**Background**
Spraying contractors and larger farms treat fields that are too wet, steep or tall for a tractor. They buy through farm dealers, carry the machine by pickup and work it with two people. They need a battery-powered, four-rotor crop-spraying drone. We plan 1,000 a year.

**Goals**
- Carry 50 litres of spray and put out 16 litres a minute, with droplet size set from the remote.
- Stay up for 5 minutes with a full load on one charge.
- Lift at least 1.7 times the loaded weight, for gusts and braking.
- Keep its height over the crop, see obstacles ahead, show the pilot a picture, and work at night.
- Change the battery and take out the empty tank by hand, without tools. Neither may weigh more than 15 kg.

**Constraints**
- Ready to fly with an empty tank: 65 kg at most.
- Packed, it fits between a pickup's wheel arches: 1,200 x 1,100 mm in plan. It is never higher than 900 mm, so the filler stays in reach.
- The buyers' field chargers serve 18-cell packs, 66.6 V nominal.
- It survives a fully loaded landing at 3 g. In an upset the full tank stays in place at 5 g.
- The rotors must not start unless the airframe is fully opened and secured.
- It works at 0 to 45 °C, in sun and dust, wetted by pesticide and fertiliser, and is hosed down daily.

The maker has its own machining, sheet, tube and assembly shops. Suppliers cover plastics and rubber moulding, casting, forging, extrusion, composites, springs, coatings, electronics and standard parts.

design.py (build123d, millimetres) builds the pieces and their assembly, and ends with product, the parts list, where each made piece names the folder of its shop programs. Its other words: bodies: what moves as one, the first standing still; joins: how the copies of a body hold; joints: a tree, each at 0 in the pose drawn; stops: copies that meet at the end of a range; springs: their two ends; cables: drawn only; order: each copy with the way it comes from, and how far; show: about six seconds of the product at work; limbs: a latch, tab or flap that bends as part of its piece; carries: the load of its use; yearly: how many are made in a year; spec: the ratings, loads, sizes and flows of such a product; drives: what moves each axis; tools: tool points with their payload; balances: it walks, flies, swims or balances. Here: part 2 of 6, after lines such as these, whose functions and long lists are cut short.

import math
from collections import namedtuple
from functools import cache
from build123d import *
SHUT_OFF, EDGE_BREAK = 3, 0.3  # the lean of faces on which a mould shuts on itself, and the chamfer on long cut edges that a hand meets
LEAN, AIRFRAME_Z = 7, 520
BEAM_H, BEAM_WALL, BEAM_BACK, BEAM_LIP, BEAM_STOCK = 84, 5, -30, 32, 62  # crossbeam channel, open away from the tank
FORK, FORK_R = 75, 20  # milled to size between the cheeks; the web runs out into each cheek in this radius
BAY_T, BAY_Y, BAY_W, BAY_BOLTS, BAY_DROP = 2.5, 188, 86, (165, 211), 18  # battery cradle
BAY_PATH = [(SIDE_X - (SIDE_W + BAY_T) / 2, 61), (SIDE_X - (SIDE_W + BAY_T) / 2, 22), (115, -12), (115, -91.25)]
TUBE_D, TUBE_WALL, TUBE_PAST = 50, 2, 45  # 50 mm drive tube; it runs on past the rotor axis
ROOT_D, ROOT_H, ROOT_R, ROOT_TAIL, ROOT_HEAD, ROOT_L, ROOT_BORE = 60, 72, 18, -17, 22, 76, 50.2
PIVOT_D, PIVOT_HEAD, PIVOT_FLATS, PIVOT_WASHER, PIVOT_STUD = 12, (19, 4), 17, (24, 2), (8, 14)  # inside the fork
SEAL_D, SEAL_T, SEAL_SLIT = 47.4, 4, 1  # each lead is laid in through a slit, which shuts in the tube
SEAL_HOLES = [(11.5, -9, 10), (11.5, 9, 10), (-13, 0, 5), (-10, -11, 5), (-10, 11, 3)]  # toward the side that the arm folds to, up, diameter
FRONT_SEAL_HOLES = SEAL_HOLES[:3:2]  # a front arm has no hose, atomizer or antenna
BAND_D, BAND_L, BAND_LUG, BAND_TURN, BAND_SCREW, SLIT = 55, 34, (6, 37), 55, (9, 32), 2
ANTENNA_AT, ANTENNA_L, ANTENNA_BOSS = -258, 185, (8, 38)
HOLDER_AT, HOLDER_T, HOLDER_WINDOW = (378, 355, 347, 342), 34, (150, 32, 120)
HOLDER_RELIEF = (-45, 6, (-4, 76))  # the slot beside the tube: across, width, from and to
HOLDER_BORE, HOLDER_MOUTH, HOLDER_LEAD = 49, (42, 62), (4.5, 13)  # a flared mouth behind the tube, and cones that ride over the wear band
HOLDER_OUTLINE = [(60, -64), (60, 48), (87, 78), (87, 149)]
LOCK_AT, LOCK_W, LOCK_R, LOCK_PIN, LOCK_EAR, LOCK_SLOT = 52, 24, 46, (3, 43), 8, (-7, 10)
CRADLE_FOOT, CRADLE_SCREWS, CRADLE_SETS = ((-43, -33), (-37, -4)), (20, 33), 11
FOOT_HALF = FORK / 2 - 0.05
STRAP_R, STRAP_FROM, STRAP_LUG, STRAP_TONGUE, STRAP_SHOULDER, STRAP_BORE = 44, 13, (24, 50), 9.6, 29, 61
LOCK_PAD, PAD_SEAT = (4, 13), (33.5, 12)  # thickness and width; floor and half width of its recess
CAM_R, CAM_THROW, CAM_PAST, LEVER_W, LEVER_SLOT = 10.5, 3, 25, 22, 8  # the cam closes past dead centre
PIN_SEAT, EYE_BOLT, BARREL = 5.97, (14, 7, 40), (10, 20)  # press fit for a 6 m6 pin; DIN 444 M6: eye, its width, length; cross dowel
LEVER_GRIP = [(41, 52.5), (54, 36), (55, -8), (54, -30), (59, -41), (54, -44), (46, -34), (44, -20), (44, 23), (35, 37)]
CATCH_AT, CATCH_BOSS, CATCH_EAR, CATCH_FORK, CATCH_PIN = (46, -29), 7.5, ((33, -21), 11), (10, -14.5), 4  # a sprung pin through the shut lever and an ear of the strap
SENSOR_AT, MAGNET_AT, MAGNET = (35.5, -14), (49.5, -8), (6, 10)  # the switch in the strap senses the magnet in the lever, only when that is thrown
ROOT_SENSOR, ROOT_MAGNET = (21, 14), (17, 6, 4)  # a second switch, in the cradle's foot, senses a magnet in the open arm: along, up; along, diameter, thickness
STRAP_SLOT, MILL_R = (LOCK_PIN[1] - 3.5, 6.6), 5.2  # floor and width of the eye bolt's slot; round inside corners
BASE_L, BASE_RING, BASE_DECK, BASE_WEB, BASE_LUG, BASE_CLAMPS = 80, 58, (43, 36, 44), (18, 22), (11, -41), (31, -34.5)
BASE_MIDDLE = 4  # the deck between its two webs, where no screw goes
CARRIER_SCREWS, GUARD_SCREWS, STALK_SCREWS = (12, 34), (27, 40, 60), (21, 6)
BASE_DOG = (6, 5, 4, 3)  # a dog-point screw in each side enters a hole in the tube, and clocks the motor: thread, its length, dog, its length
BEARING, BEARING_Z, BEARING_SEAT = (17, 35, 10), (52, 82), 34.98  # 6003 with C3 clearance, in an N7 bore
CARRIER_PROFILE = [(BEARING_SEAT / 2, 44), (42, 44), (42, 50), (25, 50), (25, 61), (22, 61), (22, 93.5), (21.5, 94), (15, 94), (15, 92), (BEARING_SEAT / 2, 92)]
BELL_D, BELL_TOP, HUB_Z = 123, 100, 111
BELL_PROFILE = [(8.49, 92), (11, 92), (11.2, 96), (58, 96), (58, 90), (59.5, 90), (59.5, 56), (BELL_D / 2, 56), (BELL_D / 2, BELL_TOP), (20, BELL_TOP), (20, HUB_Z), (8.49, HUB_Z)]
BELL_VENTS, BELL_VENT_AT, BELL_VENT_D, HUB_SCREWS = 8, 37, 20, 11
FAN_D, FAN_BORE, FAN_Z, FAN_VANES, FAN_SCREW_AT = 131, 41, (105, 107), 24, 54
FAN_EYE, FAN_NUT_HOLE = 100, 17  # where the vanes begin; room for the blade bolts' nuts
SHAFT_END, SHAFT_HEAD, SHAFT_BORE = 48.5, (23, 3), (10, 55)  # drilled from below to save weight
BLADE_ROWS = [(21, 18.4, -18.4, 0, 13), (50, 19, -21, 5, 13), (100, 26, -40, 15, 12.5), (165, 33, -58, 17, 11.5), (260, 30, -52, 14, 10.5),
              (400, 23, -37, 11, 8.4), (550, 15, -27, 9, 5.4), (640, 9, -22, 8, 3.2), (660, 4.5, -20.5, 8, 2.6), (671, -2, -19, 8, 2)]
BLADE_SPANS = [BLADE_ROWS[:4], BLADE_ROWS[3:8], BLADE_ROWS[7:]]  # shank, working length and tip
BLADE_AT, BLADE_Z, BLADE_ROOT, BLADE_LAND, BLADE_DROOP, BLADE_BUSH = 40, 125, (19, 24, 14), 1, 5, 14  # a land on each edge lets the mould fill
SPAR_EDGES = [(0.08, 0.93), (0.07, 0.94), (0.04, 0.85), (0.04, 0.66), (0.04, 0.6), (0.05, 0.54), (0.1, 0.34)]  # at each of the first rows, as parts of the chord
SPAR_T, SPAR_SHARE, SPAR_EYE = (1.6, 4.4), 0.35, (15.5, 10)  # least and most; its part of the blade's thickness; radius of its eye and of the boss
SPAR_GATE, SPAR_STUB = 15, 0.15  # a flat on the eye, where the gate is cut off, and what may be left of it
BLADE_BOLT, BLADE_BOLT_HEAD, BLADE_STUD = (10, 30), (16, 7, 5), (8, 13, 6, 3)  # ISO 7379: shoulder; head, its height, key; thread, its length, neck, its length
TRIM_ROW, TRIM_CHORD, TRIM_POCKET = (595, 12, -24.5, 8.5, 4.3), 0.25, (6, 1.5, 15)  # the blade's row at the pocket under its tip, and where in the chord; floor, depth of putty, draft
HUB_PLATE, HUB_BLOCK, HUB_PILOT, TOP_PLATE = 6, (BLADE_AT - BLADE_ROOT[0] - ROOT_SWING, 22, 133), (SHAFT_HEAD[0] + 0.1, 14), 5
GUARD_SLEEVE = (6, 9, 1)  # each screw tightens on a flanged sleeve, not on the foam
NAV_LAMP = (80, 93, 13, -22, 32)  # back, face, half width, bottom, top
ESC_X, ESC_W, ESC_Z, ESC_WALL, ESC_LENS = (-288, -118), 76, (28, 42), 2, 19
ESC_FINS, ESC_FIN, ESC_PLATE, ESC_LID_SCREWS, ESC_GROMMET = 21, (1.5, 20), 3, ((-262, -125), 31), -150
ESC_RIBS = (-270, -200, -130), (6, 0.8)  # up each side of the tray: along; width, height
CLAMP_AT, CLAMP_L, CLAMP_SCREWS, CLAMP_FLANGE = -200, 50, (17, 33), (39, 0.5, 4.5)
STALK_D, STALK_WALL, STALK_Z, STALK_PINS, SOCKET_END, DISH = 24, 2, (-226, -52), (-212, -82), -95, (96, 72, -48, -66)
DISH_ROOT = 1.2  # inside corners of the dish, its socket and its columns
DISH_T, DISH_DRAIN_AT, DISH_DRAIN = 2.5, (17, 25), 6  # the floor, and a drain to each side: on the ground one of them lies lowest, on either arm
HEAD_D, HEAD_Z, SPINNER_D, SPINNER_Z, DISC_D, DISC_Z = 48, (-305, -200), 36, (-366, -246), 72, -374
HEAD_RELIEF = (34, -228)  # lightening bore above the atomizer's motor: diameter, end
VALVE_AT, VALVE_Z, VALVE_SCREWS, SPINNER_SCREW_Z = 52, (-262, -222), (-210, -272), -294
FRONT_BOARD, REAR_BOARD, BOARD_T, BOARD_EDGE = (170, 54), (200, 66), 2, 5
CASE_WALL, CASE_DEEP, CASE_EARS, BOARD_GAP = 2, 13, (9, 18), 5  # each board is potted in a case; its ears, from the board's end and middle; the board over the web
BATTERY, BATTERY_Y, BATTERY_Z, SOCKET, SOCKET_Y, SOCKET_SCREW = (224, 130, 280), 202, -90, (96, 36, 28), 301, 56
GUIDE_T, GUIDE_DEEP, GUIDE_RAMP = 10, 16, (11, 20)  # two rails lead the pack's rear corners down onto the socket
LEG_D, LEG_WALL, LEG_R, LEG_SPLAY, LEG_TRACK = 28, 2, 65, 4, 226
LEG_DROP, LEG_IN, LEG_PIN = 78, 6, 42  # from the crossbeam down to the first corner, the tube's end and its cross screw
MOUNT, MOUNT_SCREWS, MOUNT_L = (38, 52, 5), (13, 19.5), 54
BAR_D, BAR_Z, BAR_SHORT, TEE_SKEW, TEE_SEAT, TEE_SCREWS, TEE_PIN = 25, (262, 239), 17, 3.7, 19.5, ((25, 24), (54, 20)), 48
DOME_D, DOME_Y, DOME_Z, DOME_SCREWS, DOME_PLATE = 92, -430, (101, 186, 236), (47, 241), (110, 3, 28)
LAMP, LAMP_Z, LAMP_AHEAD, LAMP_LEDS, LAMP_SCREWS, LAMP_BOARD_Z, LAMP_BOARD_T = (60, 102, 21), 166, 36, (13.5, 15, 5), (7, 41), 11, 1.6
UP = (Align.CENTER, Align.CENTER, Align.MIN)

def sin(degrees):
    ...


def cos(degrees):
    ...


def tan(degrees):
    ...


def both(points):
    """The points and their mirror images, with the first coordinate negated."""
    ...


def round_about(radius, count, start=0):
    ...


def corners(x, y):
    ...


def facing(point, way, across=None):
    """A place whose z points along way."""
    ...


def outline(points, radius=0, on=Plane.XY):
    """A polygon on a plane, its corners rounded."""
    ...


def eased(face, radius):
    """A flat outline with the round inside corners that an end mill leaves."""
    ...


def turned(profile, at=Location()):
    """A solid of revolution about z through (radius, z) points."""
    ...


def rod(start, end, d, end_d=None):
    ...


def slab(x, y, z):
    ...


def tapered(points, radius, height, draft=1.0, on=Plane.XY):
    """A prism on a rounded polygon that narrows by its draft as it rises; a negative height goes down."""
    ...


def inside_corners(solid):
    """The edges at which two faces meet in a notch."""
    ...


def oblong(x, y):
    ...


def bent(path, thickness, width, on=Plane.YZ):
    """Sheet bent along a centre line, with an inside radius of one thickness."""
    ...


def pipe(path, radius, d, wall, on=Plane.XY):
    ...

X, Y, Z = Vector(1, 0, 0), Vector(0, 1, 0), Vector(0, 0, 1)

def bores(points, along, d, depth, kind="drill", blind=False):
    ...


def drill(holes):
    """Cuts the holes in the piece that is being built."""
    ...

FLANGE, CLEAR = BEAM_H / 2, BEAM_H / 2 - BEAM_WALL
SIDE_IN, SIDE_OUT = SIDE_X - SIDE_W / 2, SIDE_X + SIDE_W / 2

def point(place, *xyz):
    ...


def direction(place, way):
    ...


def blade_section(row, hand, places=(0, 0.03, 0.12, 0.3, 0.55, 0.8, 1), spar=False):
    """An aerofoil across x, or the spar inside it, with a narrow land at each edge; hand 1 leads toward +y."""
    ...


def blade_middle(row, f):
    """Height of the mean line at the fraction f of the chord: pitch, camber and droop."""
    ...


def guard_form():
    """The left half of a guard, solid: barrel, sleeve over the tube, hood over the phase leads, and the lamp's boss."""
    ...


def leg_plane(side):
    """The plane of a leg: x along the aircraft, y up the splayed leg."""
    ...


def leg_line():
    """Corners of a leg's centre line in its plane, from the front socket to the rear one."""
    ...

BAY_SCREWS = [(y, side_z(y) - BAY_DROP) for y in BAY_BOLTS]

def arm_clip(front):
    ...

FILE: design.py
def make_upper_arm_clip():
    return arm_clip(False)


BAY_LINE = BAY_PATH + [(-x, z) for x, z in BAY_PATH[::-1]]
BAY_HOLES = ([hole for s in (1, -1) for hole in bores([(s * SIDE_IN, y - BAY_Y, z) for y, z in BAY_SCREWS], -s * X, 5.3, BAY_T + 0.5)]
             + bores([(x, 0, BATTERY_Z) for x in (-70, 0, 70)], -Z, 50, BAY_T + 0.5)
             + [hole for s in (1, -1) for hole in bores([(s * (BAY_PATH[2][0] + BAY_T / 2), 0, (BAY_PATH[2][1] + BATTERY_Z) / 2)], -s * X, 50, BAY_T + 0.5)])


def make_battery_cradle():
    with BuildPart() as cradle:
        add(bent(BAY_LINE, BAY_T, BAY_W, Plane.XZ))
        drill(BAY_HOLES)
        across, windows = cradle.edges().group_by(Axis.Y), cradle.edges().filter_by(GeomType.CIRCLE).group_by(SortBy.RADIUS)[-1]
        chamfer(across[0] + across[-1] + windows, EDGE_BREAK)
    return cradle.part


GUIDE_X = REAR_BOARD[0] / 2 + CASE_EARS[0]
GUIDE_HOLES = bores([(0, s * CASE_EARS[1], 0) for s in (1, -1)], -X, 4, GUIDE_DEEP + 0.5, "tap")


def guide_face():
    """x back from the rear web, y up."""
    return outline([(0, -FLANGE), (0, FLANGE), (GUIDE_RAMP[0] - GUIDE_DEEP, FLANGE), (-GUIDE_DEEP, FLANGE - GUIDE_RAMP[1]), (-GUIDE_DEEP, -FLANGE)], 1)


def make_battery_guide():
    with BuildPart() as guide:
        extrude(guide_face(), GUIDE_T / 2, both=True)
        drill(GUIDE_HOLES)
    return guide.part


# ================================================================ Landing gear

SOCKET_TILT = math.degrees(math.atan(tan(LEG_SPLAY) * cos(LEAN)))
SOCKET_AXIS = Location((0, 0, 0), (0, -SOCKET_TILT, 0))  # z up the leg, in a mount
MOUNT_RIB = 22


def on_leg(front, z):
    """The point of a leg's slanted part at that height, and the way up it, in the leg's plane."""
    top, foot = leg_line()[1:3] if front else leg_line()[-2:-4:-1]
    way = (top - foot).normalized()
    return foot + way * ((z / cos(LEG_SPLAY) - foot.Y) / way.Y), way


def tee_place(front, side):
    """z up the leg, x inward along the crossbar."""
    at, way = on_leg(front, BAR_Z[not front])
    plane = Location(leg_plane(side))
    up = direction(plane, way)
    return facing(point(plane, *at), up, (X - up * up.X) * -side)


def leg_holes():
    line, holes = leg_line(), []
    for front, (end, corner) in ((True, line[:2]), (False, line[:-3:-1])):
        holes += bores([end + (corner - end).normalized() * (LEG_PIN - LEG_IN / cos(SOCKET_TILT)) + Z * LEG_D / 2], -Z, 5.3, LEG_D + 0.5)
        at, way = on_leg(front, BAR_Z[not front])
        holes += bores([at - way.cross(Z) * LEG_D / 2], way.cross(Z), 5.3, LEG_D + 0.5)
    return holes + bores([on_leg(True, LAMP_Z)[0] + Z * LEG_D / 2], -Z, 5.3, LEG_D + 0.5)


def make_leg():
    with BuildPart() as leg:
        add(pipe(leg_line(), LEG_R, LEG_D, LEG_WALL))
        drill(leg_holes())
    return leg.part


MOUNT_HOLES = (bores([(x, y, 0) for x, y in corners(*MOUNT_SCREWS)], -Z, 4.3, MOUNT[2] + 0.5)
               + bores([point(SOCKET_AXIS, MOUNT_RIB, 0, -LEG_PIN)], direction(SOCKET_AXIS, -X), 5.3, MOUNT_RIB - LEG_D / 2 + 1)
               + bores([point(SOCKET_AXIS, -MOUNT_RIB, 0, -LEG_PIN)], direction(SOCKET_AXIS, X), 5, MOUNT_RIB - LEG_D / 2, "tap"))


@cache
def leg_mount_casting():
    """Flange and a socket along the splayed leg, with a rib on each side for the cross screw."""
    mouth = Plane(SOCKET_AXIS * Pos(0, 0, -MOUNT_L))
    with BuildPart() as mount:
        add(turned([(0, 4), (18.5, 4), (17.4, -MOUNT_L), (0, -MOUNT_L)], SOCKET_AXIS))
        add(tapered(corners(MOUNT_RIB - 0.2, 4.5), 2, MOUNT_L + 4, -1, mouth))
        split(bisect_by=Plane.XY, keep=Keep.BOTTOM)
        loft([outline(corners(MOUNT[0] / 2 + 4 - drop * tan(6), MOUNT[1] / 2 - drop * tan(1.5)), 6, Plane.XY.offset(-drop)) for drop in (0, MOUNT[2])], ruled=True)
        add(turned([(0, 6), (9.6, 6), (10, -LEG_IN), (LEG_D / 2 + 0.03, -LEG_IN), (LEG_D / 2 + 0.5, -MOUNT_L), (0, -MOUNT_L)], SOCKET_AXIS), mode=Mode.SUBTRACT)
    return mount.part


def make_leg_mount():
    with BuildPart() as mount:
        add(leg_mount_casting())
        drill(MOUNT_HOLES)
    return mount.part


TEE_BAR = Location((0, 0, 0), (0, 90 - TEE_SKEW, 0))  # z along the crossbar, in a tee
TEE_FLANGE, TEE_GAP, TEE_ROOT = 4.3, 0.3, 1.2  # the inside corners are rounded
TEE_PINS = [(0, 0), (TEE_PIN * cos(TEE_SKEW), TEE_PIN * sin(TEE_SKEW))]
TEE_BOLTS = [(along * cos(TEE_SKEW) - s * out * sin(TEE_SKEW), along * sin(TEE_SKEW) + s * out * cos(TEE_SKEW)) for along, out in TEE_SCREWS for s in (1, -1)]


def tee_hollows():
    """The seats for leg and crossbar, and the holes for the screws."""
    return [rod((0, 0, -90), (0, 0, 90), LEG_D), TEE_BAR * rod((0, 0, 0), (0, 0, 110), BAR_D), *(rod((x, 0, z), (x, 25, z), 4.8, 4.3) for x, z in TEE_PINS + TEE_BOLTS)]


def make_tee_half():
    """One of the two shells that join a crossbar to a leg."""
    leg_r, bar_r = LEG_D / 2, BAR_D / 2
    with BuildPart() as half:
        add(turned([(0, -39), (leg_r + 3, -38), (leg_r + 3, 38), (0, 39)]))
        add(turned([(0, 0), (bar_r + 3, 0), (bar_r + 3, 59), (bar_r + 9, 59.5), (bar_r + 9, 62), (0, 63)], TEE_BAR))
        add(tapered([(-35, 0), (-31, 30), (-22, 62), (30, 59), (34, 30), (35, 0)], 4, TEE_FLANGE, 2, Plane.ZX))
        add([rod((x, 6, z), (x, TEE_SEAT, z), 10, 9) for x, z in TEE_PINS])
        split(bisect_by=Plane.ZX.offset(TEE_GAP))
        fillet([edge for edge in inside_corners(half.part) if edge.length > 2 * TEE_FLANGE], TEE_ROOT)  # the short ones lie at the nuts' seats
        for hollow in tee_hollows():
            add(hollow, mode=Mode.SUBTRACT)
    return half.part


def make_tee_mirror_half():
    with BuildPart() as half:
        add(mirror(make_tee_half(), Plane.XZ, mode=Mode.PRIVATE))
    return half.part


def crossbar_length(front):
    return 2 * (tee_place(front, 1).position.X - BAR_SHORT)


def crossbar_holes(front):
    tee = tee_place(front, 1)
    across = direction(tee, Y)
    holes = bores([X * s * (tee.position.X - TEE_PIN) - across * BAR_D / 2 for s in (1, -1)], across, 4.3, BAR_D + 0.5)
    return holes + bores([(s * DOME_PLATE[2], -BAR_D / 2, 0) for s in (1, -1) if front], Y, 4.3, BAR_D + 0.5)


def crossbar(front):
    with BuildPart() as bar:
        with BuildSketch(Plane.YZ):
            Circle(BAR_D / 2)
            Circle(BAR_D / 2 - LEG_WALL, mode=Mode.SUBTRACT)
        extrude(amount=crossbar_length(front) / 2, both=True)
        drill(crossbar_holes(front))
    return bar.part


def make_front_crossbar():
    return crossbar(True)


def make_rear_crossbar():
    return crossbar(False)


BAR_Y = tee_place(True, 1).position.Y
DOME_FRONT = BAR_Y - BAR_D / 2 - DOME_PLATE[1]
DOME_PLANE = Plane.XZ.offset(-DOME_FRONT - DOME_PLATE[1])
DOME_HOLES = bores(both([(DOME_PLATE[2], DOME_FRONT, BAR_Z[0])]) + [(k * DOME_SCREWS[0], DOME_FRONT, DOME_SCREWS[1]) for k in (1, 0, -1)], Y, 4.3, DOME_PLATE[1] + 0.5)


def dome_plate_face():
    return outline(oblong((-DOME_PLATE[0] / 2, DOME_PLATE[0] / 2), (DOME_SCREWS[1] - 8, BAR_Z[0] + 14)), 3)


def make_belly_radar_bracket():
    with BuildPart() as bracket:
        extrude(DOME_PLANE * dome_plate_face(), DOME_PLATE[1], dir=-Y)
        drill(DOME_HOLES)
    return bracket.part


# ---- Floodlight: z forward from the back of its housing
LAMP_LED_AT = [(s * LAMP_LEDS[0], (k - LAMP_LEDS[2] // 2) * LAMP_LEDS[1]) for s in (1, -1) for k in range(LAMP_LEDS[2])]
LAMP_BOARD, LAMP_LENS_Z, LAMP_CABLE = (50, 92), LAMP[2] - 2.5, (0, 26)
LAMP_RIB = (3.6, 76, 3, 1)  # the board lies on a rib under each column of LEDs, which leads their heat into the housing: width at its foot, length, draft, root
LAMP_HOLES = (bores([(0, s * LAMP_SCREWS[0], 0) for s in (1, -1)], Z, 3, 5, "tap", True)
              + bores([(0, s * LAMP_SCREWS[1], LAMP_BOARD_Z) for s in (1, -1)], -Z, 3, 6, "tap", True) + bores([(*LAMP_CABLE, 0)], Z, 5, 3))
YOKE_T = 2
LAMP_YOKE_LINE = [(LEG_D / 2 + 1, -LAMP_AHEAD - 11), (LEG_D / 2 + 1, -1), (-LEG_D / 2 - 1, -1), (-LEG_D / 2 - 1, -LAMP_AHEAD - 11)]
LAMP_YOKE_W = 26
LAMP_YOKE_HOLES = (bores([(0, s * LAMP_SCREWS[0], 0) for s in (1, -1)], -Z, 3.4, YOKE_T + 0.5)
                   + [hole for s in (1, -1) for hole in bores([(s * (LEG_D / 2 + YOKE_T), 0, -LAMP_AHEAD)], -s * X, 5.3, YOKE_T + 0.5)])


@cache
def lamp_casting():
    w, h, rim = LAMP[0] / 2, LAMP[1] / 2, Plane.XY.offset(LAMP[2])
    with BuildPart() as housing:
        add(tapered(corners(w, h), 5, -LAMP[2], 2, rim))
        add(tapered(corners(w - 1.8, h - 1.8), 3.2, LAMP_LENS_Z - LAMP[2], 2, rim), mode=Mode.SUBTRACT)
        add(tapered(corners(w - 3.2, h - 3.2), 2.5, 2.5 - LAMP[2], 2, rim), mode=Mode.SUBTRACT)
        add([rod((0, s * LAMP_SCREWS[1], 1), (0, s * LAMP_SCREWS[1], LAMP_BOARD_Z), 7.4, 6.4) for s in (1, -1)])
        add([rod((0, s * LAMP_SCREWS[0], 1), (0, s * LAMP_SCREWS[0], 8.6), 7.4, 6.6) for s in (1, -1)])
        wide, long, draft, root = LAMP_RIB
        add([Pos(s * LAMP_LEDS[0], 0, 1) * tapered(corners(wide / 2, long / 2), 1.5, LAMP_BOARD_Z - 1, draft) for s in (1, -1)])
        fillet(housing.edges(Select.NEW), root)
    return housing.part


def make_lamp_housing():
    with BuildPart() as housing:
        add(lamp_casting())
        drill(LAMP_HOLES)
    return housing.part


def make_lamp_lens():
    """A clear plate with a lens before each LED."""
    with BuildPart() as lens:
        add(tapered(corners(LAMP[0] / 2 - 2, LAMP[1] / 2 - 2), 3.2, 2, 2))
        with Locations([(x, y, 1) for x, y in LAMP_LED_AT]):
            Cone(6.5, 3.5, 2.4, align=UP)
    return lens.part


def bare_board(size, holes, thick=BOARD_T, d=3.2):
    with BuildPart() as board:
        with BuildSketch():
            Rectangle(*size)
            with Locations(holes):
                Circle(d / 2, mode=Mode.SUBTRACT)
        extrude(amount=thick)
    return board.part


def make_lamp_board():
    return bare_board(LAMP_BOARD, [(0, s * LAMP_SCREWS[1]) for s in (1, -1)], LAMP_BOARD_T)


def make_lamp_yoke():
    with BuildPart() as yoke:
        add(bent(LAMP_YOKE_LINE, YOKE_T, LAMP_YOKE_W, Plane.XZ))
        drill(LAMP_YOKE_HOLES)
    return yoke.part


# ================================================================ Arm and its lock

def root_section():
    with BuildSketch() as section:
        RectangleRounded(ROOT_D + 1, ROOT_H, ROOT_R)
        Circle(ROOT_BORE / 2 - 0.8, mode=Mode.SUBTRACT)
    return section.sketch.face()


ROOT_HOLES = (bores([(0, 0, ROOT_H / 2)], -Z, PIVOT_D + 0.05, ROOT_H + 0.5, "ream")
              + bores([(ROOT_MAGNET[0], -(ROOT_D + 1) / 2, ROOT_SENSOR[1])], Y, ROOT_MAGNET[1] + 0.1, ROOT_MAGNET[2] + 0.2, blind=True))
WASHER_SEAT = (PIVOT_WASHER[0] + 0.3, FORK / 2 - PIVOT_WASHER[1] - 0.05)  # milled for each thrust washer: diameter, height; 0.1 of play in the fork


def make_arm_root():
    """Bonded on the tube: a head that turns between the cheeks, and a round seat for the lock. Turned over, it serves the other hand."""
    r = ROOT_D / 2 - 0.02
    with BuildPart() as root:
        extrude(Plane.YZ.offset(ROOT_TAIL) * root_section(), ROOT_L - ROOT_TAIL)
        add(turned([(r, ROOT_HEAD), (50, ROOT_HEAD), (50, ROOT_L), (r - 1, ROOT_L), (r, ROOT_L - 1)], Rot(0, 90, 0)), mode=Mode.SUBTRACT)
        add(turned([(0, ROOT_TAIL), (ROOT_BORE / 2, ROOT_TAIL), (ROOT_BORE / 2, ROOT_L - 0.8), (ROOT_BORE / 2 + 0.8, ROOT_L), (0, ROOT_L)], Rot(0, 90, 0)), mode=Mode.SUBTRACT)
        add([rod((0, 0, s * WASHER_SEAT[1]), (0, 0, s * ROOT_H), WASHER_SEAT[0]) for s in (1, -1)], mode=Mode.SUBTRACT)
        drill(ROOT_HOLES)
    return root.part


PIVOT_L = BEAM_H - 0.4
PIVOT_END = -PIVOT_L - PIVOT_STUD[1]
PIVOT_RELIEF = (6.4, -PIVOT_L - 2, -PIVOT_L)
PIVOT_PROFILE = [(0, PIVOT_HEAD[1]), (PIVOT_HEAD[0] / 2 - 0.5, PIVOT_HEAD[1]), (PIVOT_HEAD[0] / 2, PIVOT_HEAD[1] - 0.5), (PIVOT_HEAD[0] / 2, 0), (PIVOT_D / 2 - 0.01, 0),
                 (PIVOT_D / 2 - 0.01, 0.4 - PIVOT_L), (PIVOT_D / 2 - 0.4, -PIVOT_L), (PIVOT_STUD[0] / 2, -PIVOT_L), (PIVOT_STUD[0] / 2, PIVOT_END + 0.8), (PIVOT_STUD[0] / 2 - 0.8, PIVOT_END), (0, PIVOT_END)]


def make_pivot_bolt():
    """A solid, hardened pin with spanner flats; its thread lies below the fork, out of the load."""
    with BuildPart() as bolt:
        with BuildSketch(Plane.XZ):
            add(outline(PIVOT_PROFILE))
            add(outline(oblong((PIVOT_RELIEF[0] / 2, PIVOT_D), PIVOT_RELIEF[1:])), mode=Mode.SUBTRACT)
        revolve()
        add([slab((s * PIVOT_FLATS / 2, s * PIVOT_HEAD[0])[::s], (-10, 10), (1, 5)) for s in (1, -1)], mode=Mode.SUBTRACT)
    return bolt.part


def seal_face(holes):
    with BuildSketch() as face:
        Circle(SEAL_D / 2)
        for y, z, d in holes:
            with Locations(Location((y, z), (0, 0, math.degrees(math.atan2(z, y))))):
                Circle(d / 2, mode=Mode.SUBTRACT)
                Rectangle(SEAL_D, SEAL_SLIT, align=(Align.MIN, Align.CENTER), mode=Mode.SUBTRACT)
    return face.sketch.face()


def cable_seal(holes):
    """Pressed into the tube's tail, it grips each lead and keeps it off the tube's edge and the pivot."""
    with BuildPart() as seal:
        extrude(seal_face(holes), SEAL_T)
    return seal.part


def make_front_cable_seal():
    return cable_seal(FRONT_SEAL_HOLES)

def make_rear_cable_seal():
    return cable_seal(SEAL_HOLES)


def cradle_foot_face():
    return outline(oblong(CRADLE_FOOT[0], (-FOOT_HALF, FOOT_HALF)))


def cradle_face(with_foot):
    """The fixed half of the lock's ring, with an ear above and below."""
    with BuildSketch() as ring:
        Circle(LOCK_R)
        Rectangle(60, 120, align=(Align.MIN, Align.CENTER), mode=Mode.SUBTRACT)
        for s in (1, -1):
            SlotCenterPoint((-5, s * 40.5), (LOCK_PIN[0], s * LOCK_PIN[1]), 2 * LOCK_EAR)
        Circle(ROOT_D / 2, mode=Mode.SUBTRACT)
        add(outline(oblong((-3, 20), (-33.3, 33.3))), mode=Mode.SUBTRACT)
        if with_foot:
            add(outline(oblong((CRADLE_FOOT[0][0], -20), (-FOOT_HALF, FOOT_HALF))) - Circle(ROOT_D / 2, mode=Mode.PRIVATE))
    return eased(ring.sketch.face(), MILL_R)


CRADLE_HOLES = (bores([(LOCK_PIN[0], s * LOCK_PIN[1], LOCK_W / 2) for s in (1, -1)], -Z, PIN_SEAT, LOCK_W + 0.5, "ream")
                + [hole for s in (1, -1) for hole in bores([(sum(CRADLE_FOOT[0]) / 2, s * FOOT_HALF, x - LOCK_AT) for x in CRADLE_SCREWS], -s * Y, 5, 9, "tap", True)]
                + bores([(-LOCK_R, s * CRADLE_SETS, 3) for s in (1, -1)], X, 5, 21, "tap")
                + bores([(CRADLE_FOOT[0][0], ROOT_SENSOR[1], ROOT_SENSOR[0] - LOCK_AT)], X, 6, CRADLE_FOOT[0][1] - CRADLE_FOOT[0][0] + 0.5, "tap"))


def make_lock_cradle():
    """The open arm lies in it; its foot is screwed between the fork's cheeks. Turned over, it serves the other hand."""
    with BuildPart() as cradle:
        extrude(cradle_face(False), LOCK_W / 2, both=True)
        extrude(Plane.XY.offset(-LOCK_W / 2) * cradle_face(True), LOCK_W / 2 + CRADLE_FOOT[1][1])
        extrude(Plane.XY.offset(CRADLE_FOOT[1][0]) * cradle_foot_face(), -CRADLE_FOOT[1][0] - LOCK_W / 2)
        add(slab((LOCK_SLOT[0], 20), (-60, 60), (-LOCK_SLOT[1] / 2, LOCK_SLOT[1] / 2)), mode=Mode.SUBTRACT)
        drill(CRADLE_HOLES)
    return cradle.part


def strap_face(tongue):
    """The hinged half of the ring, with the lug that the cam presses on, a recess for its pad and an ear for the catch."""
    with BuildSketch() as ring:
        Circle(STRAP_R)
        add(outline(oblong((-60, STRAP_FROM), (-60, 60))), mode=Mode.SUBTRACT)
        add(outline(oblong((STRAP_FROM, STRAP_LUG[0]), (20, STRAP_LUG[1])), 2))
        if tongue:
            SlotCenterPoint((10.5, -38.5), (LOCK_PIN[0], -LOCK_PIN[1]), 2 * LOCK_EAR - 1.5)
            SlotCenterPoint(Vector(CATCH_EAR[0]) / 2 + Vector(CATCH_AT) / 2, CATCH_AT, CATCH_EAR[1])
        Circle(STRAP_BORE / 2, mode=Mode.SUBTRACT)
        Rectangle(2 * PAD_SEAT[0], 2 * PAD_SEAT[1], mode=Mode.SUBTRACT)
    return (eased(ring.sketch.face(), MILL_R) - outline(oblong((STRAP_LUG[0], 70), (STRAP_SHOULDER, 70)), MILL_R)).face()


STRAP_HOLES = (bores([(LOCK_PIN[0], -LOCK_PIN[1], STRAP_TONGUE / 2)], -Z, 6.05, STRAP_TONGUE + 0.5, "ream") + bores([(*CATCH_AT, STRAP_TONGUE / 2)], -Z, CATCH_PIN + 0.5, STRAP_TONGUE + 0.5)
               + bores([(*SENSOR_AT, LOCK_W / 2)], -Z, 6, LOCK_W + 0.5, "tap"))


def make_lock_strap():
    with BuildPart() as strap:
        extrude(strap_face(False), LOCK_W / 2, both=True)
        extrude(strap_face(True), STRAP_TONGUE / 2, both=True)
        add(slab((0, 40), (STRAP_SLOT[0], 60), (-STRAP_SLOT[1] / 2, STRAP_SLOT[1] / 2)), mode=Mode.SUBTRACT)  # the eye bolt drops in here
        drill(STRAP_HOLES)
    return strap.part


CAM_CENTRE = (STRAP_LUG[0] + CAM_R, LOCK_PIN[1] + CAM_THROW * sin(CAM_PAST))
CAM_AT = CAM_CENTRE[0] + CAM_THROW * cos(CAM_PAST)
LEVER_HOLES = (bores([(CAM_AT, LOCK_PIN[1], LEVER_W / 2)], -Z, BARREL[0], LEVER_W + 0.5, "ream") + bores([(*MAGNET_AT, LEVER_W / 2)], -Z, MAGNET[0] + 0.1, LEVER_W + 0.5)
               + bores([(*CATCH_AT, LEVER_W / 2)], -Z, 6, LEVER_W + 0.5, "tap"))
LEVER_FLOOR = LOCK_PIN[1] - 9.6


def lever_face():
    with BuildSketch() as lever:
        with Locations(CAM_CENTRE):
            Circle(CAM_R)
        with Locations(CATCH_AT):
            Circle(CATCH_BOSS)
        add(outline(LEVER_GRIP))
    return eased(lever.sketch.face(), MILL_R)


def make_lock_lever():
    """A forked cam that stands past its dead centre when the grip lies down beside the strap."""
    with BuildPart() as lever:
        extrude(lever_face(), LEVER_W / 2, both=True)
        add(slab((0, 70), (LEVER_FLOOR, 60), (-LEVER_SLOT / 2, LEVER_SLOT / 2)), mode=Mode.SUBTRACT)
        add(slab((0, 70), (-60, CATCH_FORK[1]), (-CATCH_FORK[0] / 2, CATCH_FORK[0] / 2)), mode=Mode.SUBTRACT)  # the strap's ear lies in here
        drill(LEVER_HOLES)
    return lever.part


def collar_section(boss):
    """The antenna's collar has a boss a quarter turn from its lugs."""
    with BuildSketch() as section:
        Circle(BAND_D / 2)
        add(outline(oblong((-BAND_LUG[0], BAND_LUG[0]), (0, BAND_LUG[1])), 1.5))
        if boss:
            add(outline(oblong((0, ANTENNA_BOSS[1]), (-ANTENNA_BOSS[0], ANTENNA_BOSS[0])), 1.5))
        Circle(TUBE_D / 2, mode=Mode.SUBTRACT)
    return section.sketch.face()


def collar_holes(boss):
    at = lambda s: [(s * BAND_LUG[0], BAND_SCREW[1], z) for z in (BAND_SCREW[0], -BAND_SCREW[0])]
    holes = bores(at(-1), X, 3.4, BAND_LUG[0]) + bores(at(1), -X, 3, BAND_LUG[0], "tap")
    return holes + bores([(ANTENNA_BOSS[1], 0, 0)] * boss, -X, 8, 14.5, "tap")


def collar_length(boss):
    return BAND_L + 4 * boss


def collar(boss):
    with BuildPart() as ring:
        extrude(collar_section(boss), collar_length(boss) / 2, both=True)
        add(slab((-SLIT / 2, SLIT / 2), (0, 50), (-30, 30)), mode=Mode.SUBTRACT)
        drill(collar_holes(boss))
    return ring.part


def make_wear_band():
    return collar(False)


def make_antenna_collar():
    return collar(True)


def holder_face():
    (width, height, z), (across, slot, span), (throat, mouth), edge = HOLDER_WINDOW, HOLDER_RELIEF, HOLDER_MOUTH, HOLDER_OUTLINE[0][0] + 1
    with BuildSketch() as holder:
        add(outline(HOLDER_OUTLINE + [(-y, z) for y, z in HOLDER_OUTLINE[::-1]], 9))
        with Locations((0, z)):
            RectangleRounded(width, height, 5, mode=Mode.SUBTRACT)
        Circle(HOLDER_BORE / 2, mode=Mode.SUBTRACT)
        add(Rot(0, 0, BAND_TURN) * outline(oblong((-BAND_LUG[0] - 4, BAND_LUG[0] + 1), (0, BAND_LUG[1] + 1.5)), 2), mode=Mode.SUBTRACT)  # passes the wear band's lug
        with Locations((across, sum(span) / 2)):
            SlotOverall(span[1] - span[0], slot, rotation=90, mode=Mode.SUBTRACT)
        add(outline([(0, -throat / 2), (22, -throat / 2), (edge, -mouth / 2), (edge, mouth / 2), (22, throat / 2), (0, throat / 2)]), mode=Mode.SUBTRACT)
    return holder.sketch.face()


def make_blade_holder():
    """A foam C that is pushed on and pulled off the tube from the side, with about 15 N."""
    wider, deep = HOLDER_LEAD
    with BuildPart() as holder:
        extrude(holder_face(), HOLDER_T / 2, both=True, taper=1)
        add([rod((0, 0, s * (HOLDER_T / 2 - deep)), (0, 0, s * HOLDER_T / 2), HOLDER_BORE, HOLDER_BORE + 2 * wider) for s in (1, -1)], mode=Mode.SUBTRACT)
    return holder.part


# ================================================================ Motor and propeller

def base_section():
    half, under, top = BASE_DECK
    with BuildSketch() as section:
        Circle(BASE_RING / 2)
        add(outline(oblong((-half, half), (under, top)), 1.5))
        add(outline(oblong((-BASE_WEB[0], BASE_WEB[0]), (under, top - BASE_MIDDLE))), mode=Mode.SUBTRACT)
        for s in (1, -1):
            add(outline(oblong((s * BASE_WEB[0], s * BASE_WEB[1]), (0, under + 1))))
        add(outline(oblong((-BASE_LUG[0], BASE_LUG[0]), (BASE_LUG[1], 0)), 1.5))
        Circle(TUBE_D / 2, mode=Mode.SUBTRACT)
    return section.sketch.face()


BASE_HOLES = (bores([(x, y, BASE_DECK[2]) for x, y in corners(*CARRIER_SCREWS)], -Z, 4.3, 8.5)
              + [hole for s in (1, -1) for hole in bores(both([(GUARD_SCREWS[0], s * BASE_DECK[0], GUARD_SCREWS[1])]), -s * Y, 4, 10, "tap", True)]
              + bores(both([(BASE_CLAMPS[0], BASE_LUG[0], BASE_CLAMPS[1])]), -Y, 6.4, BASE_LUG[0])
              + bores(both([(BASE_CLAMPS[0], -BASE_LUG[0], BASE_CLAMPS[1])]), Y, 6, BASE_LUG[0], "tap")
              + bores([(x, y, BASE_LUG[1]) for x, y in corners(*STALK_SCREWS)], Z, 3, 9, "tap", True) + bores([(0, 0, BASE_LUG[1])], Z, 8, 17)
              + [hole for s in (1, -1) for hole in bores([(0, s * BASE_RING / 2, 0)], -s * Y, BASE_DOG[0], 5, "tap")])


def make_motor_base():
    """A slit collar on the 50 mm tube, with a deck for the motor."""
    with BuildPart() as base:
        extrude(Plane.YZ * base_section(), BASE_L / 2, both=True)
        add(slab((-BASE_L, BASE_L), (-SLIT / 2, SLIT / 2), (-50, 0)), mode=Mode.SUBTRACT)
        drill(BASE_HOLES)
    return base.part


CARRIER_HOLES = bores([(x, y, BASE_DECK[2]) for x, y in corners(*CARRIER_SCREWS)], Z, 4, 6.5, "tap")


def make_stator_carrier():
    """Both bearings lie in one bore, under a lip that takes the thrust; the stator is bonded outside."""
    with BuildPart() as carrier:
        with BuildSketch(Plane.XZ):
            add(outline(CARRIER_PROFILE))
        revolve()
        drill(CARRIER_HOLES)
    return carrier.part


def ring(outside, bore, z0, z1):
    with BuildPart() as piece:
        with BuildSketch(Plane.XY.offset(z0)):
            Circle(outside / 2)
            Circle(bore / 2, mode=Mode.SUBTRACT)
        extrude(amount=z1 - z0)
    return piece.part


SPACER = (BEARING[1] - 0.1, 31, BEARING_Z[0] + BEARING[2], BEARING_Z[1])  # outside, bore, from, to
INNER_SPACER = (21, BEARING[0] + 0.2, *SPACER[2:])  # the shaft is pressed in against the lower inner ring and this, not through the balls
COVER_PROFILE = [(0, BASE_DECK[2]), (BEARING[1] / 2 - 0.55, BASE_DECK[2]), (BEARING[1] / 2 - 0.05, BASE_DECK[2] + 0.5), (BEARING[1] / 2 - 0.05, BEARING_Z[0]), (15, BEARING_Z[0]), (15, 46), (0, 46)]
GROOVE = (16.2, BEARING_Z[0] - 1.1, BEARING_Z[0])  # DIN 471, 17 x 1
SHAFT_D = BEARING[0] + 0.005  # k5
SHAFT_PROFILE = [(0, SHAFT_END), (SHAFT_D / 2 - 0.6, SHAFT_END), (SHAFT_D / 2, SHAFT_END + 0.6), (SHAFT_D / 2, HUB_Z), (SHAFT_HEAD[0] / 2, HUB_Z),
                 (SHAFT_HEAD[0] / 2, HUB_Z + SHAFT_HEAD[1] - 0.5), (SHAFT_HEAD[0] / 2 - 0.5, HUB_Z + SHAFT_HEAD[1]), (0, HUB_Z + SHAFT_HEAD[1])]


def make_bearing_spacer():
    return ring(*SPACER)


def make_inner_spacer():
    return ring(*INNER_SPACER)


def make_bearing_cover():
    with BuildPart() as cover:
        with BuildSketch(Plane.XZ):
            add(outline(COVER_PROFILE))
        revolve()
    return cover.part


def make_motor_shaft():
    """Its head holds the bell down and pilots the propeller hub."""
    with BuildPart() as shaft:
        with BuildSketch(Plane.XZ):
            add(outline(SHAFT_PROFILE))
            add(outline(oblong((GROOVE[0] / 2, 10), GROOVE[1:])), mode=Mode.SUBTRACT)
        revolve()
        drill(bores([(0, 0, SHAFT_END)], Z, *SHAFT_BORE, blind=True))
    return shaft.part


FAN_SCREWS = round_about(FAN_SCREW_AT, 4, 45)
BELL_HOLES = (bores([(x, y, HUB_Z) for x, y in corners(HUB_SCREWS, HUB_SCREWS)], -Z, 4, 15.5, "tap") + bores([(x, y, BELL_TOP) for x, y in FAN_SCREWS], -Z, 3, 4.5, "tap"))


def bell_vents():
    """The tip of each blade bolt stands in one."""
    return [rod((x, y, 94), (x, y, 102), BELL_VENT_D + 0.6, BELL_VENT_D) for x, y in round_about(BELL_VENT_AT, BELL_VENTS)]


def bell_pockets():
    """Between the propeller's screws the hub is cored out."""
    pocket = tapered(oblong((11.8, 17.6), (-6.5, 6.5)), 2.4, BELL_TOP - HUB_Z - 2, 1.5, Plane.XY.offset(HUB_Z + 1))
    return [Rot(0, 0, 90 * k) * pocket for k in range(4)]


def make_rotor_bell():
    with BuildPart() as bell:
        with BuildSketch(Plane.XZ):
            add(outline(BELL_PROFILE))
        revolve()
        add(bell_vents() + bell_pockets(), mode=Mode.SUBTRACT)
        drill(BELL_HOLES)
    return bell.part


def ring_holes():
    return ([rod((x, y, BELL_TOP), (x, y, FAN_Z[1]), 3.6, 3.3) for x, y in FAN_SCREWS]
            + [rod((x, y, FAN_Z[0]), (x, y, FAN_Z[1]), FAN_NUT_HOLE + 0.2, FAN_NUT_HOLE) for x, y in both([(BLADE_AT, 0)])])


def make_cooling_ring():
    """A cover over the bell's vents; the radial vanes under it draw air up through the windings."""
    under = Plane.XY.offset(FAN_Z[0])
    with BuildPart() as fan:
        add(turned([(FAN_BORE / 2, FAN_Z[0]), (FAN_D / 2, FAN_Z[0]), (FAN_D / 2 - 0.2, FAN_Z[1]), (FAN_BORE / 2 + 0.2, FAN_Z[1])]))
        vane = tapered(oblong((FAN_EYE / 2, FAN_D / 2 - 0.5), (-1, 1)), 0.6, BELL_TOP - FAN_Z[0], 2, under)
        add([Rot(0, 0, 360 * k / FAN_VANES) * vane for k in range(FAN_VANES) if k % 6 != 3])
        add([rod((x, y, FAN_Z[0]), (x, y, BELL_TOP), 7.6, 7.2) for x, y in FAN_SCREWS])
        add(ring_holes(), mode=Mode.SUBTRACT)
    return fan.part


def hub_face():
    with BuildSketch() as plate:
        with Locations(both([(BLADE_AT, 0)])):
            Circle(BLADE_ROOT[0])
        right = [(HUB_BLOCK[0] + 1, HUB_BLOCK[1]), (BLADE_AT + BLADE_ROOT[0] * sin(9), BLADE_ROOT[0] * cos(9))]
        upper = [(-x, y) for x, y in right[::-1]] + right
        add(outline(upper + [(x, -y) for x, y in upper[::-1]]))
    return plate.sketch.face()


HUB_HOLES = (bores([(x, y, HUB_BLOCK[2]) for x, y in corners(HUB_SCREWS, HUB_SCREWS)], -Z, 4.3, HUB_BLOCK[2] - HUB_Z + 0.5)
             + bores(both([(BLADE_AT, 0, HUB_Z + HUB_PLATE)]), -Z, BLADE_BOLT[0], HUB_PLATE + 0.5, "ream"))
PLATE_HOLES = bores([(x, y, TOP_PLATE) for x, y in corners(HUB_SCREWS, HUB_SCREWS)], -Z, 4.3, TOP_PLATE + 0.5) + bores(both([(BLADE_AT, 0, TOP_PLATE)]), -Z, BLADE_BOLT[0], TOP_PLATE + 0.5, "ream")


def hub_block_face():
    return outline(corners(*HUB_BLOCK[:2]), 1)


def make_propeller_hub():
    """The lower plate of the blade clamp; the block on it stops each blade at a quarter turn either way."""
    with BuildPart() as hub:
        extrude(Plane.XY.offset(HUB_Z) * hub_face(), HUB_PLATE)
        extrude(Plane.XY.offset(HUB_Z) * hub_block_face(), HUB_BLOCK[2] - HUB_Z)
        with Locations((0, 0, HUB_Z)):
            Cylinder(HUB_PILOT[0] / 2, HUB_PILOT[1], align=UP, mode=Mode.SUBTRACT)
        drill(HUB_HOLES)
    return hub.part


def make_propeller_plate():
    with BuildPart() as plate:
        extrude(hub_face(), TOP_PLATE)
        drill(PLATE_HOLES)
    return plate.part


def trim_place(hand):
    """The floor of the balancing pocket, just under the blade's mean line."""
    x, lead, trail, pitch, _ = TRIM_ROW
    return Location((x, hand * (lead - TRIM_CHORD * (lead - trail)), blade_middle(TRIM_ROW, TRIM_CHORD) - 0.3), (hand * pitch, 0, 0))


def trim_cone(depth):
    floor, _, draft = TRIM_POCKET
    return rod((0, 0, 0), (0, 0, -depth), floor, floor + 2 * depth * tan(draft))


@cache
def blade_form(hand):
    """Spar and blade as one, solid from eye to tip."""
    r, neck, t = BLADE_ROOT
    with BuildPart() as form:
        with BuildSketch():
            Circle(r)
            Rectangle(neck, 2 * r, align=(Align.MIN, Align.CENTER))
        extrude(amount=t / 2, both=True, taper=1)
        add([Solid.make_loft([blade_section(row, hand) for row in span]) for span in BLADE_SPANS])
        Cylinder(BLADE_BUSH / 2, t, mode=Mode.SUBTRACT)
        add(trim_place(hand) * trim_cone(TRIM_ROW[4]), mode=Mode.SUBTRACT)
    return form.part


SPAR_SPANS = [[row for row in span if row in BLADE_ROWS[:len(SPAR_EDGES)]] for span in BLADE_SPANS[:2]]


@cache
def spar(hand, stub=0):
    """A twisted strip with an eye, and a boss for the bush that lies flush in the blade's root."""
    def section(row):
        front, back = SPAR_EDGES[BLADE_ROWS.index(row)]
        return blade_section(row, hand, [front + (back - front) * f for f in (0, 0.1, 0.22, 0.4, 0.62, 0.83, 1)], spar=True)
    (r, boss), half = SPAR_EYE, BLADE_ROOT[2] / 2
    with BuildPart() as piece:
        with BuildSketch():
            Circle(r)
            Rectangle(BLADE_ROOT[1], 2 * r, align=(Align.MIN, Align.CENTER))
        extrude(amount=SPAR_T[1] / 2 + 0.1, both=True, taper=1)
        split(bisect_by=Plane.YZ.offset(-SPAR_GATE - stub))
        add([Solid.make_loft([section(row) for row in span]) for span in SPAR_SPANS])
        add(turned([(0, -half), (boss - 0.2, -half), (boss, 0), (boss - 0.2, half), (0, half)]))
        Cylinder(BLADE_BUSH / 2, 2 * half, mode=Mode.SUBTRACT)
    return piece.part


def blade(hand):
    with BuildPart() as piece:
        add(blade_form(hand))
        add(spar(hand, SPAR_STUB), mode=Mode.SUBTRACT)
    return piece.part


def make_clockwise_spar():
    return spar(-1)


def make_anticlockwise_spar():
    return spar(1)


def make_clockwise_blade():
    return blade(-1)


def make_anticlockwise_blade():
    return blade(1)


def guard_rooms():
    """What a guard's half leaves free: tube, base, motor, phase leads, hose and the atomizer's foot."""
    across = Plane.ZX.offset(-1)
    lamp_back, _, lamp_half, lamp_low, lamp_high = NAV_LAMP
    return [rod((-150, 0, 0), (0, 0, 0), TUBE_D),
            turned([(0, -47), (BASE_RING / 2 + 1, -46), (BASE_RING / 2 + 1, 46), (0, 47)], Rot(0, 90, 0)),
            tapered(oblong((-42.5, 0), (-47, 47)), 3, 19, 1.5, across),
            tapered(oblong((10, 53), (-47.5, 47.5)), 3, BASE_DECK[0] + 1, 1.5, across),
            turned([(0, 47), (58, 49), (64, 53), (65, 70), (65, 100), (0, 100)]),
            tapered(oblong((31, 54), (-150, -40)), 3, 12, SHUT_OFF, across),
            tapered(oblong((-36, 20), (30, 76)), 8, 17, 1.5, across),
            rod((62, 0, -80), (62, 0, -30), 14),
            tapered(oblong((-80, -30), (-27, 27)), 3, 18.5, SHUT_OFF, across),
            tapered(oblong((lamp_low - 0.4, lamp_high + 0.4), (lamp_back - 0.4, 125)), 3, lamp_half + 1, SHUT_OFF, across),
            rod((70, 0, 8), (90, 0, 8), 6), rod((0, 20, 0), (0, BASE_RING / 2 + 2.5, 0), 10, 9)]


def guard_wells():
    x, z, seat = GUARD_SCREWS
    r, seat = GUARD_SLEEVE[0] / 2, seat - GUARD_SLEEVE[2]
    return [turned([(0, 30), (r - 0.1, 30), (r + 0.3, seat), (4.6, seat), (5.4, 95), (0, 95)], facing((s * x, 0, z), Y)) for s in (1, -1)]


@cache
def make_left_guard():
    with BuildPart() as guard:
        add(guard_form())
        for room in guard_rooms() + guard_wells():
            add(room, mode=Mode.SUBTRACT)
    return guard.part


def make_right_guard():
    with BuildPart() as guard:
        add(mirror(make_left_guard(), Plane.XZ, mode=Mode.PRIVATE))
    return guard.part


# ================================================================ Speed controller's case

ESC_LID_AT = [(x, s * ESC_LID_SCREWS[1]) for x in ESC_LID_SCREWS[0] for s in (1, -1)]
CLAMP_AT_SCREWS = [(CLAMP_AT + x, y) for x, y in corners(*CLAMP_SCREWS)]


ESC_RIM = Plane.XY.offset(ESC_Z[1])


def case_form(x, height, inset=0):
    """The tray or the lens from its rim on; inset: the room inside a wall of that thickness."""
    half = ESC_W / 2 - inset
    form = tapered(oblong((x[0] + inset, x[1] - inset), (-half, half)), 5 - inset, height - math.copysign(inset, height), 1.5, ESC_RIM)
    return form.fillet(ESC_WALL / 2, form.edges().group_by(Axis.Z)[-1 if height > 0 else 0]) if inset else form


def tray_openings():
    """For the grommet, and for the phase leads."""
    return [rod((ESC_GROMMET, 0, ESC_Z[0]), (ESC_GROMMET, 0, ESC_Z[0] + 4), 20, 20.3), tapered(oblong((ESC_X[1] - 4, ESC_X[1] + 4), (-10, 10)), 1, -8, 3, ESC_RIM)]


def make_controller_tray():
    with BuildPart() as tray:
        add(case_form(ESC_X, ESC_Z[0] - ESC_Z[1]))
        places, (wide, proud) = ESC_RIBS
        add([tapered(oblong((x - wide / 2, x + wide / 2), (s * (ESC_W / 2 - 1.5), s * (ESC_W / 2 + proud))), 0, ESC_Z[0] + 2 - ESC_Z[1], 1.5, ESC_RIM) for x in places for s in (1, -1)])
        add(case_form(ESC_X, ESC_Z[0] - ESC_Z[1], ESC_WALL), mode=Mode.SUBTRACT)
        add([rod((x, y, ESC_Z[0] + 1), (x, y, ESC_Z[1]), 6.4, 6) for x, y in ESC_LID_AT])
        add([rod((x, y, ESC_Z[0] + 1), (x, y, CLAMP_FLANGE[2]), 8.4, 7.6) for x, y in CLAMP_AT_SCREWS])
        add([rod((x, y, ESC_Z[1]), (x, y, ESC_Z[0] + ESC_WALL), 2.4, 2.2) for x, y in ESC_LID_AT], mode=Mode.SUBTRACT)
        add([rod((x, y, CLAMP_FLANGE[2]), (x, y, ESC_Z[0]), 3.4, 3) for x, y in CLAMP_AT_SCREWS], mode=Mode.SUBTRACT)
        add(tray_openings(), mode=Mode.SUBTRACT)
    return tray.part


def sink_section():
    """Fins across the arm, with a lane at each pair of screws and one in the middle."""
    start, end = ESC_X[0] + ESC_LENS, ESC_X[1]
    first, last = ESC_LID_SCREWS[0][0] + 5, ESC_LID_SCREWS[0][1] - 5
    places = [start + ESC_FIN[0] / 2, end - ESC_FIN[0] / 2] + [first + (last - first) * k / (ESC_FINS - 1) for k in range(ESC_FINS) if k != 9]
    with BuildSketch() as section:
        add(outline(oblong((start, end), (ESC_Z[1], ESC_Z[1] + ESC_PLATE))))
        with Locations([(x, ESC_Z[1]) for x in places]):
            Rectangle(*ESC_FIN, align=(Align.CENTER, Align.MIN))
    return section.sketch.face()


SINK_HOLES = bores([(x, y, ESC_Z[1]) for x, y in ESC_LID_AT], Z, 3.2, ESC_PLATE + 0.5)


def make_controller_sink():
    with BuildPart() as sink:
        extrude(Plane.XZ * sink_section(), ESC_W / 2, both=True)
        drill(SINK_HOLES)
    return sink.part


LENS_X, LENS_H = (ESC_X[0], ESC_X[0] + ESC_LENS - 0.2), ESC_FIN[1] - 1


def make_controller_lens():
    """A clear cap over the controller's status lamps."""
    with BuildPart() as lens:
        add(case_form(LENS_X, LENS_H))
        fillet(lens.edges().group_by(Axis.Z)[-1], 2)
        add(case_form(LENS_X, LENS_H, ESC_WALL), mode=Mode.SUBTRACT)
    return lens.part


def clamp_hollows():
    return [rod((-CLAMP_L - 10, 0, 0), (CLAMP_L + 10, 0, 0), TUBE_D), *(rod((x, y, 0), (x, y, 6), 4.5, 4.2) for x, y in corners(*CLAMP_SCREWS))]


def make_tube_clamp():
    """Half of the controller's clamp: two bands between two flanges."""
    half, low, high = CLAMP_FLANGE
    with BuildPart() as clamp:
        add(turned([(0, -CLAMP_L / 2 - 1), (TUBE_D / 2 + 2.6, -CLAMP_L / 2 + 1), (TUBE_D / 2 + 2.6, CLAMP_L / 2 - 1), (0, CLAMP_L / 2 + 1)], Rot(0, 90, 0)))
        split(bisect_by=Plane.XY.offset(low))
        add(tapered(corners(CLAMP_L / 2 - 1.5, half), 4, high - low, 2, Plane.XY.offset(low)))
        add(clamp_hollows(), mode=Mode.SUBTRACT)
        add(tapered(corners(8, 21), 4, -34, 2, Plane.XY.offset(40)), mode=Mode.SUBTRACT)
    return clamp.part


# ================================================================ Atomizer

STALK_MOUNT_HOLES = bores([(0, -16, STALK_PINS[1])], Y, 4.3, 32)


def stalk_mount_hollows():
    """The socket with the cable's way above it, the holes in the columns, and the drains."""
    r = STALK_D / 2
    socket = turned([(0, BASE_LUG[1]), (r - 2.4, BASE_LUG[1]), (r - 2.2, STALK_Z[1]), (r + 0.15, STALK_Z[1]), (r + 0.55, SOCKET_END), (0, SOCKET_END)])
    drains = [rod((x, y, DISH[3]), (x, y, DISH[3] + DISH_T), DISH_DRAIN + 0.3, DISH_DRAIN) for x, y in corners(*DISH_DRAIN_AT) if x > 0]
    return [socket, *drains, *(rod((x, y, DISH[3]), (x, y, BASE_LUG[1]), 3.8, 3.3) for x, y in corners(*STALK_SCREWS))]


@cache
def stalk_mount_moulding():
    """A dish under the guard, with a socket for the stalk and four columns up to the motor base."""
    wide, narrow, rim, floor = DISH
    r = STALK_D / 2
    with BuildPart() as mount:
        add(turned([(wide / 2, rim), (wide / 2 - 3, rim), (narrow / 2 - 1.3, floor + DISH_T), (r + 3.6, floor + DISH_T), (r + 3.2, BASE_LUG[1]), (0, BASE_LUG[1]),
                    (0, SOCKET_END), (r + 3.2, SOCKET_END), (r + 3.6, floor), (narrow / 2, floor)]))
        add([rod((x, y, floor + 1), (x, y, BASE_LUG[1]), 7.6, 7) for x, y in corners(*STALK_SCREWS)])
        fillet(inside_corners(mount.part), DISH_ROOT)
        add(stalk_mount_hollows(), mode=Mode.SUBTRACT)
    return mount.part


def make_stalk_mount():
    with BuildPart() as mount:
        add(stalk_mount_moulding())
        drill(STALK_MOUNT_HOLES)
    return mount.part


STALK_HOLES = bores([(0, -STALK_D / 2, z) for z in STALK_PINS], Y, 4.3, STALK_D + 0.5)


def make_stalk():
    with BuildPart() as stalk:
        add(ring(STALK_D, STALK_D - 2 * STALK_WALL, *STALK_Z))
        drill(STALK_HOLES)
    return stalk.part


HEAD_PROFILE = [(STALK_D / 2 + 0.1, HEAD_Z[1]), (HEAD_D / 2 - 4, HEAD_Z[1]), (HEAD_D / 2, HEAD_Z[1] - 4), (HEAD_D / 2, HEAD_Z[0] + 3), (HEAD_D / 2 - 3, HEAD_Z[0]), (SPINNER_D / 2 + 0.05, HEAD_Z[0]),
                (SPINNER_D / 2 + 0.05, SPINNER_Z[1]), (HEAD_RELIEF[0] / 2, SPINNER_Z[1]), (HEAD_RELIEF[0] / 2, HEAD_RELIEF[1]), (10, HEAD_RELIEF[1]), (10, STALK_Z[0]), (STALK_D / 2 + 0.1, STALK_Z[0])]
HEAD_HOLES = (bores([(0, -HEAD_D / 2, STALK_PINS[0])], Y, 4.3, (HEAD_D - STALK_D) / 2 + 1) + bores([(0, HEAD_D / 2, STALK_PINS[0])], -Y, 4, (HEAD_D - STALK_D) / 2 + 0.5, "tap")
              + [hole for z, bore in zip(VALVE_SCREWS, (STALK_D, SPINNER_D)) for hole in bores([(HEAD_D / 2, 0, z)], -X, 3, (HEAD_D - bore) / 2 + 0.5, "tap")]
              + [hole for s in (1, -1) for hole in bores([(0, s * HEAD_D / 2, SPINNER_SCREW_Z)], -s * Y, 3.4, 7)])

def make_atomizer_body():
    with BuildPart() as body:
        with BuildSketch(Plane.XZ):
            add(outline(HEAD_PROFILE))
        revolve()
        drill(HEAD_HOLES)
    return body.part


SPINDLE_D, SPINDLE_FLAT, DISC_HUB = 6, 2.4, (-382, -369)


def make_atomizer_disc():
    """A dish with radial ribs that throw the liquid off its rim; the flat in its hub takes the torque."""
    r = DISC_D / 2
    with BuildPart() as disc:
        add(turned([(0, DISC_HUB[0]), (17, DISC_HUB[0]), (r - 0.1, DISC_Z - 1.5), (r, DISC_Z), (r - 1, DISC_Z), (16.6, DISC_HUB[0] + 2), (5.6, DISC_HUB[0] + 2), (5.3, DISC_HUB[1]), (0, DISC_HUB[1])]))
        rib = tapered(oblong((19, r - 2.5), (-0.7, 0.7)), 0, 7.5, 1.5, Plane.XY.offset(DISC_HUB[0] + 1)) - turned([(16, DISC_HUB[0]), (r, DISC_HUB[0]), (r, DISC_Z - 0.7), (16, DISC_HUB[0] + 0.6)])
        add([Rot(0, 0, 20 * k) * rib for k in range(18)])
        with BuildSketch(Plane.XY.offset(DISC_HUB[0] + 2)):
            Circle(SPINDLE_D / 2 + 0.02)
            split(bisect_by=Plane.YZ.offset(SPINDLE_FLAT + 0.02), keep=Keep.BOTTOM)
        extrude(amount=12, taper=-0.6, mode=Mode.SUBTRACT)
        add(rod((0, 0, DISC_HUB[0]), (0, 0, DISC_HUB[1]), 3.3), mode=Mode.SUBTRACT)
    return disc.part
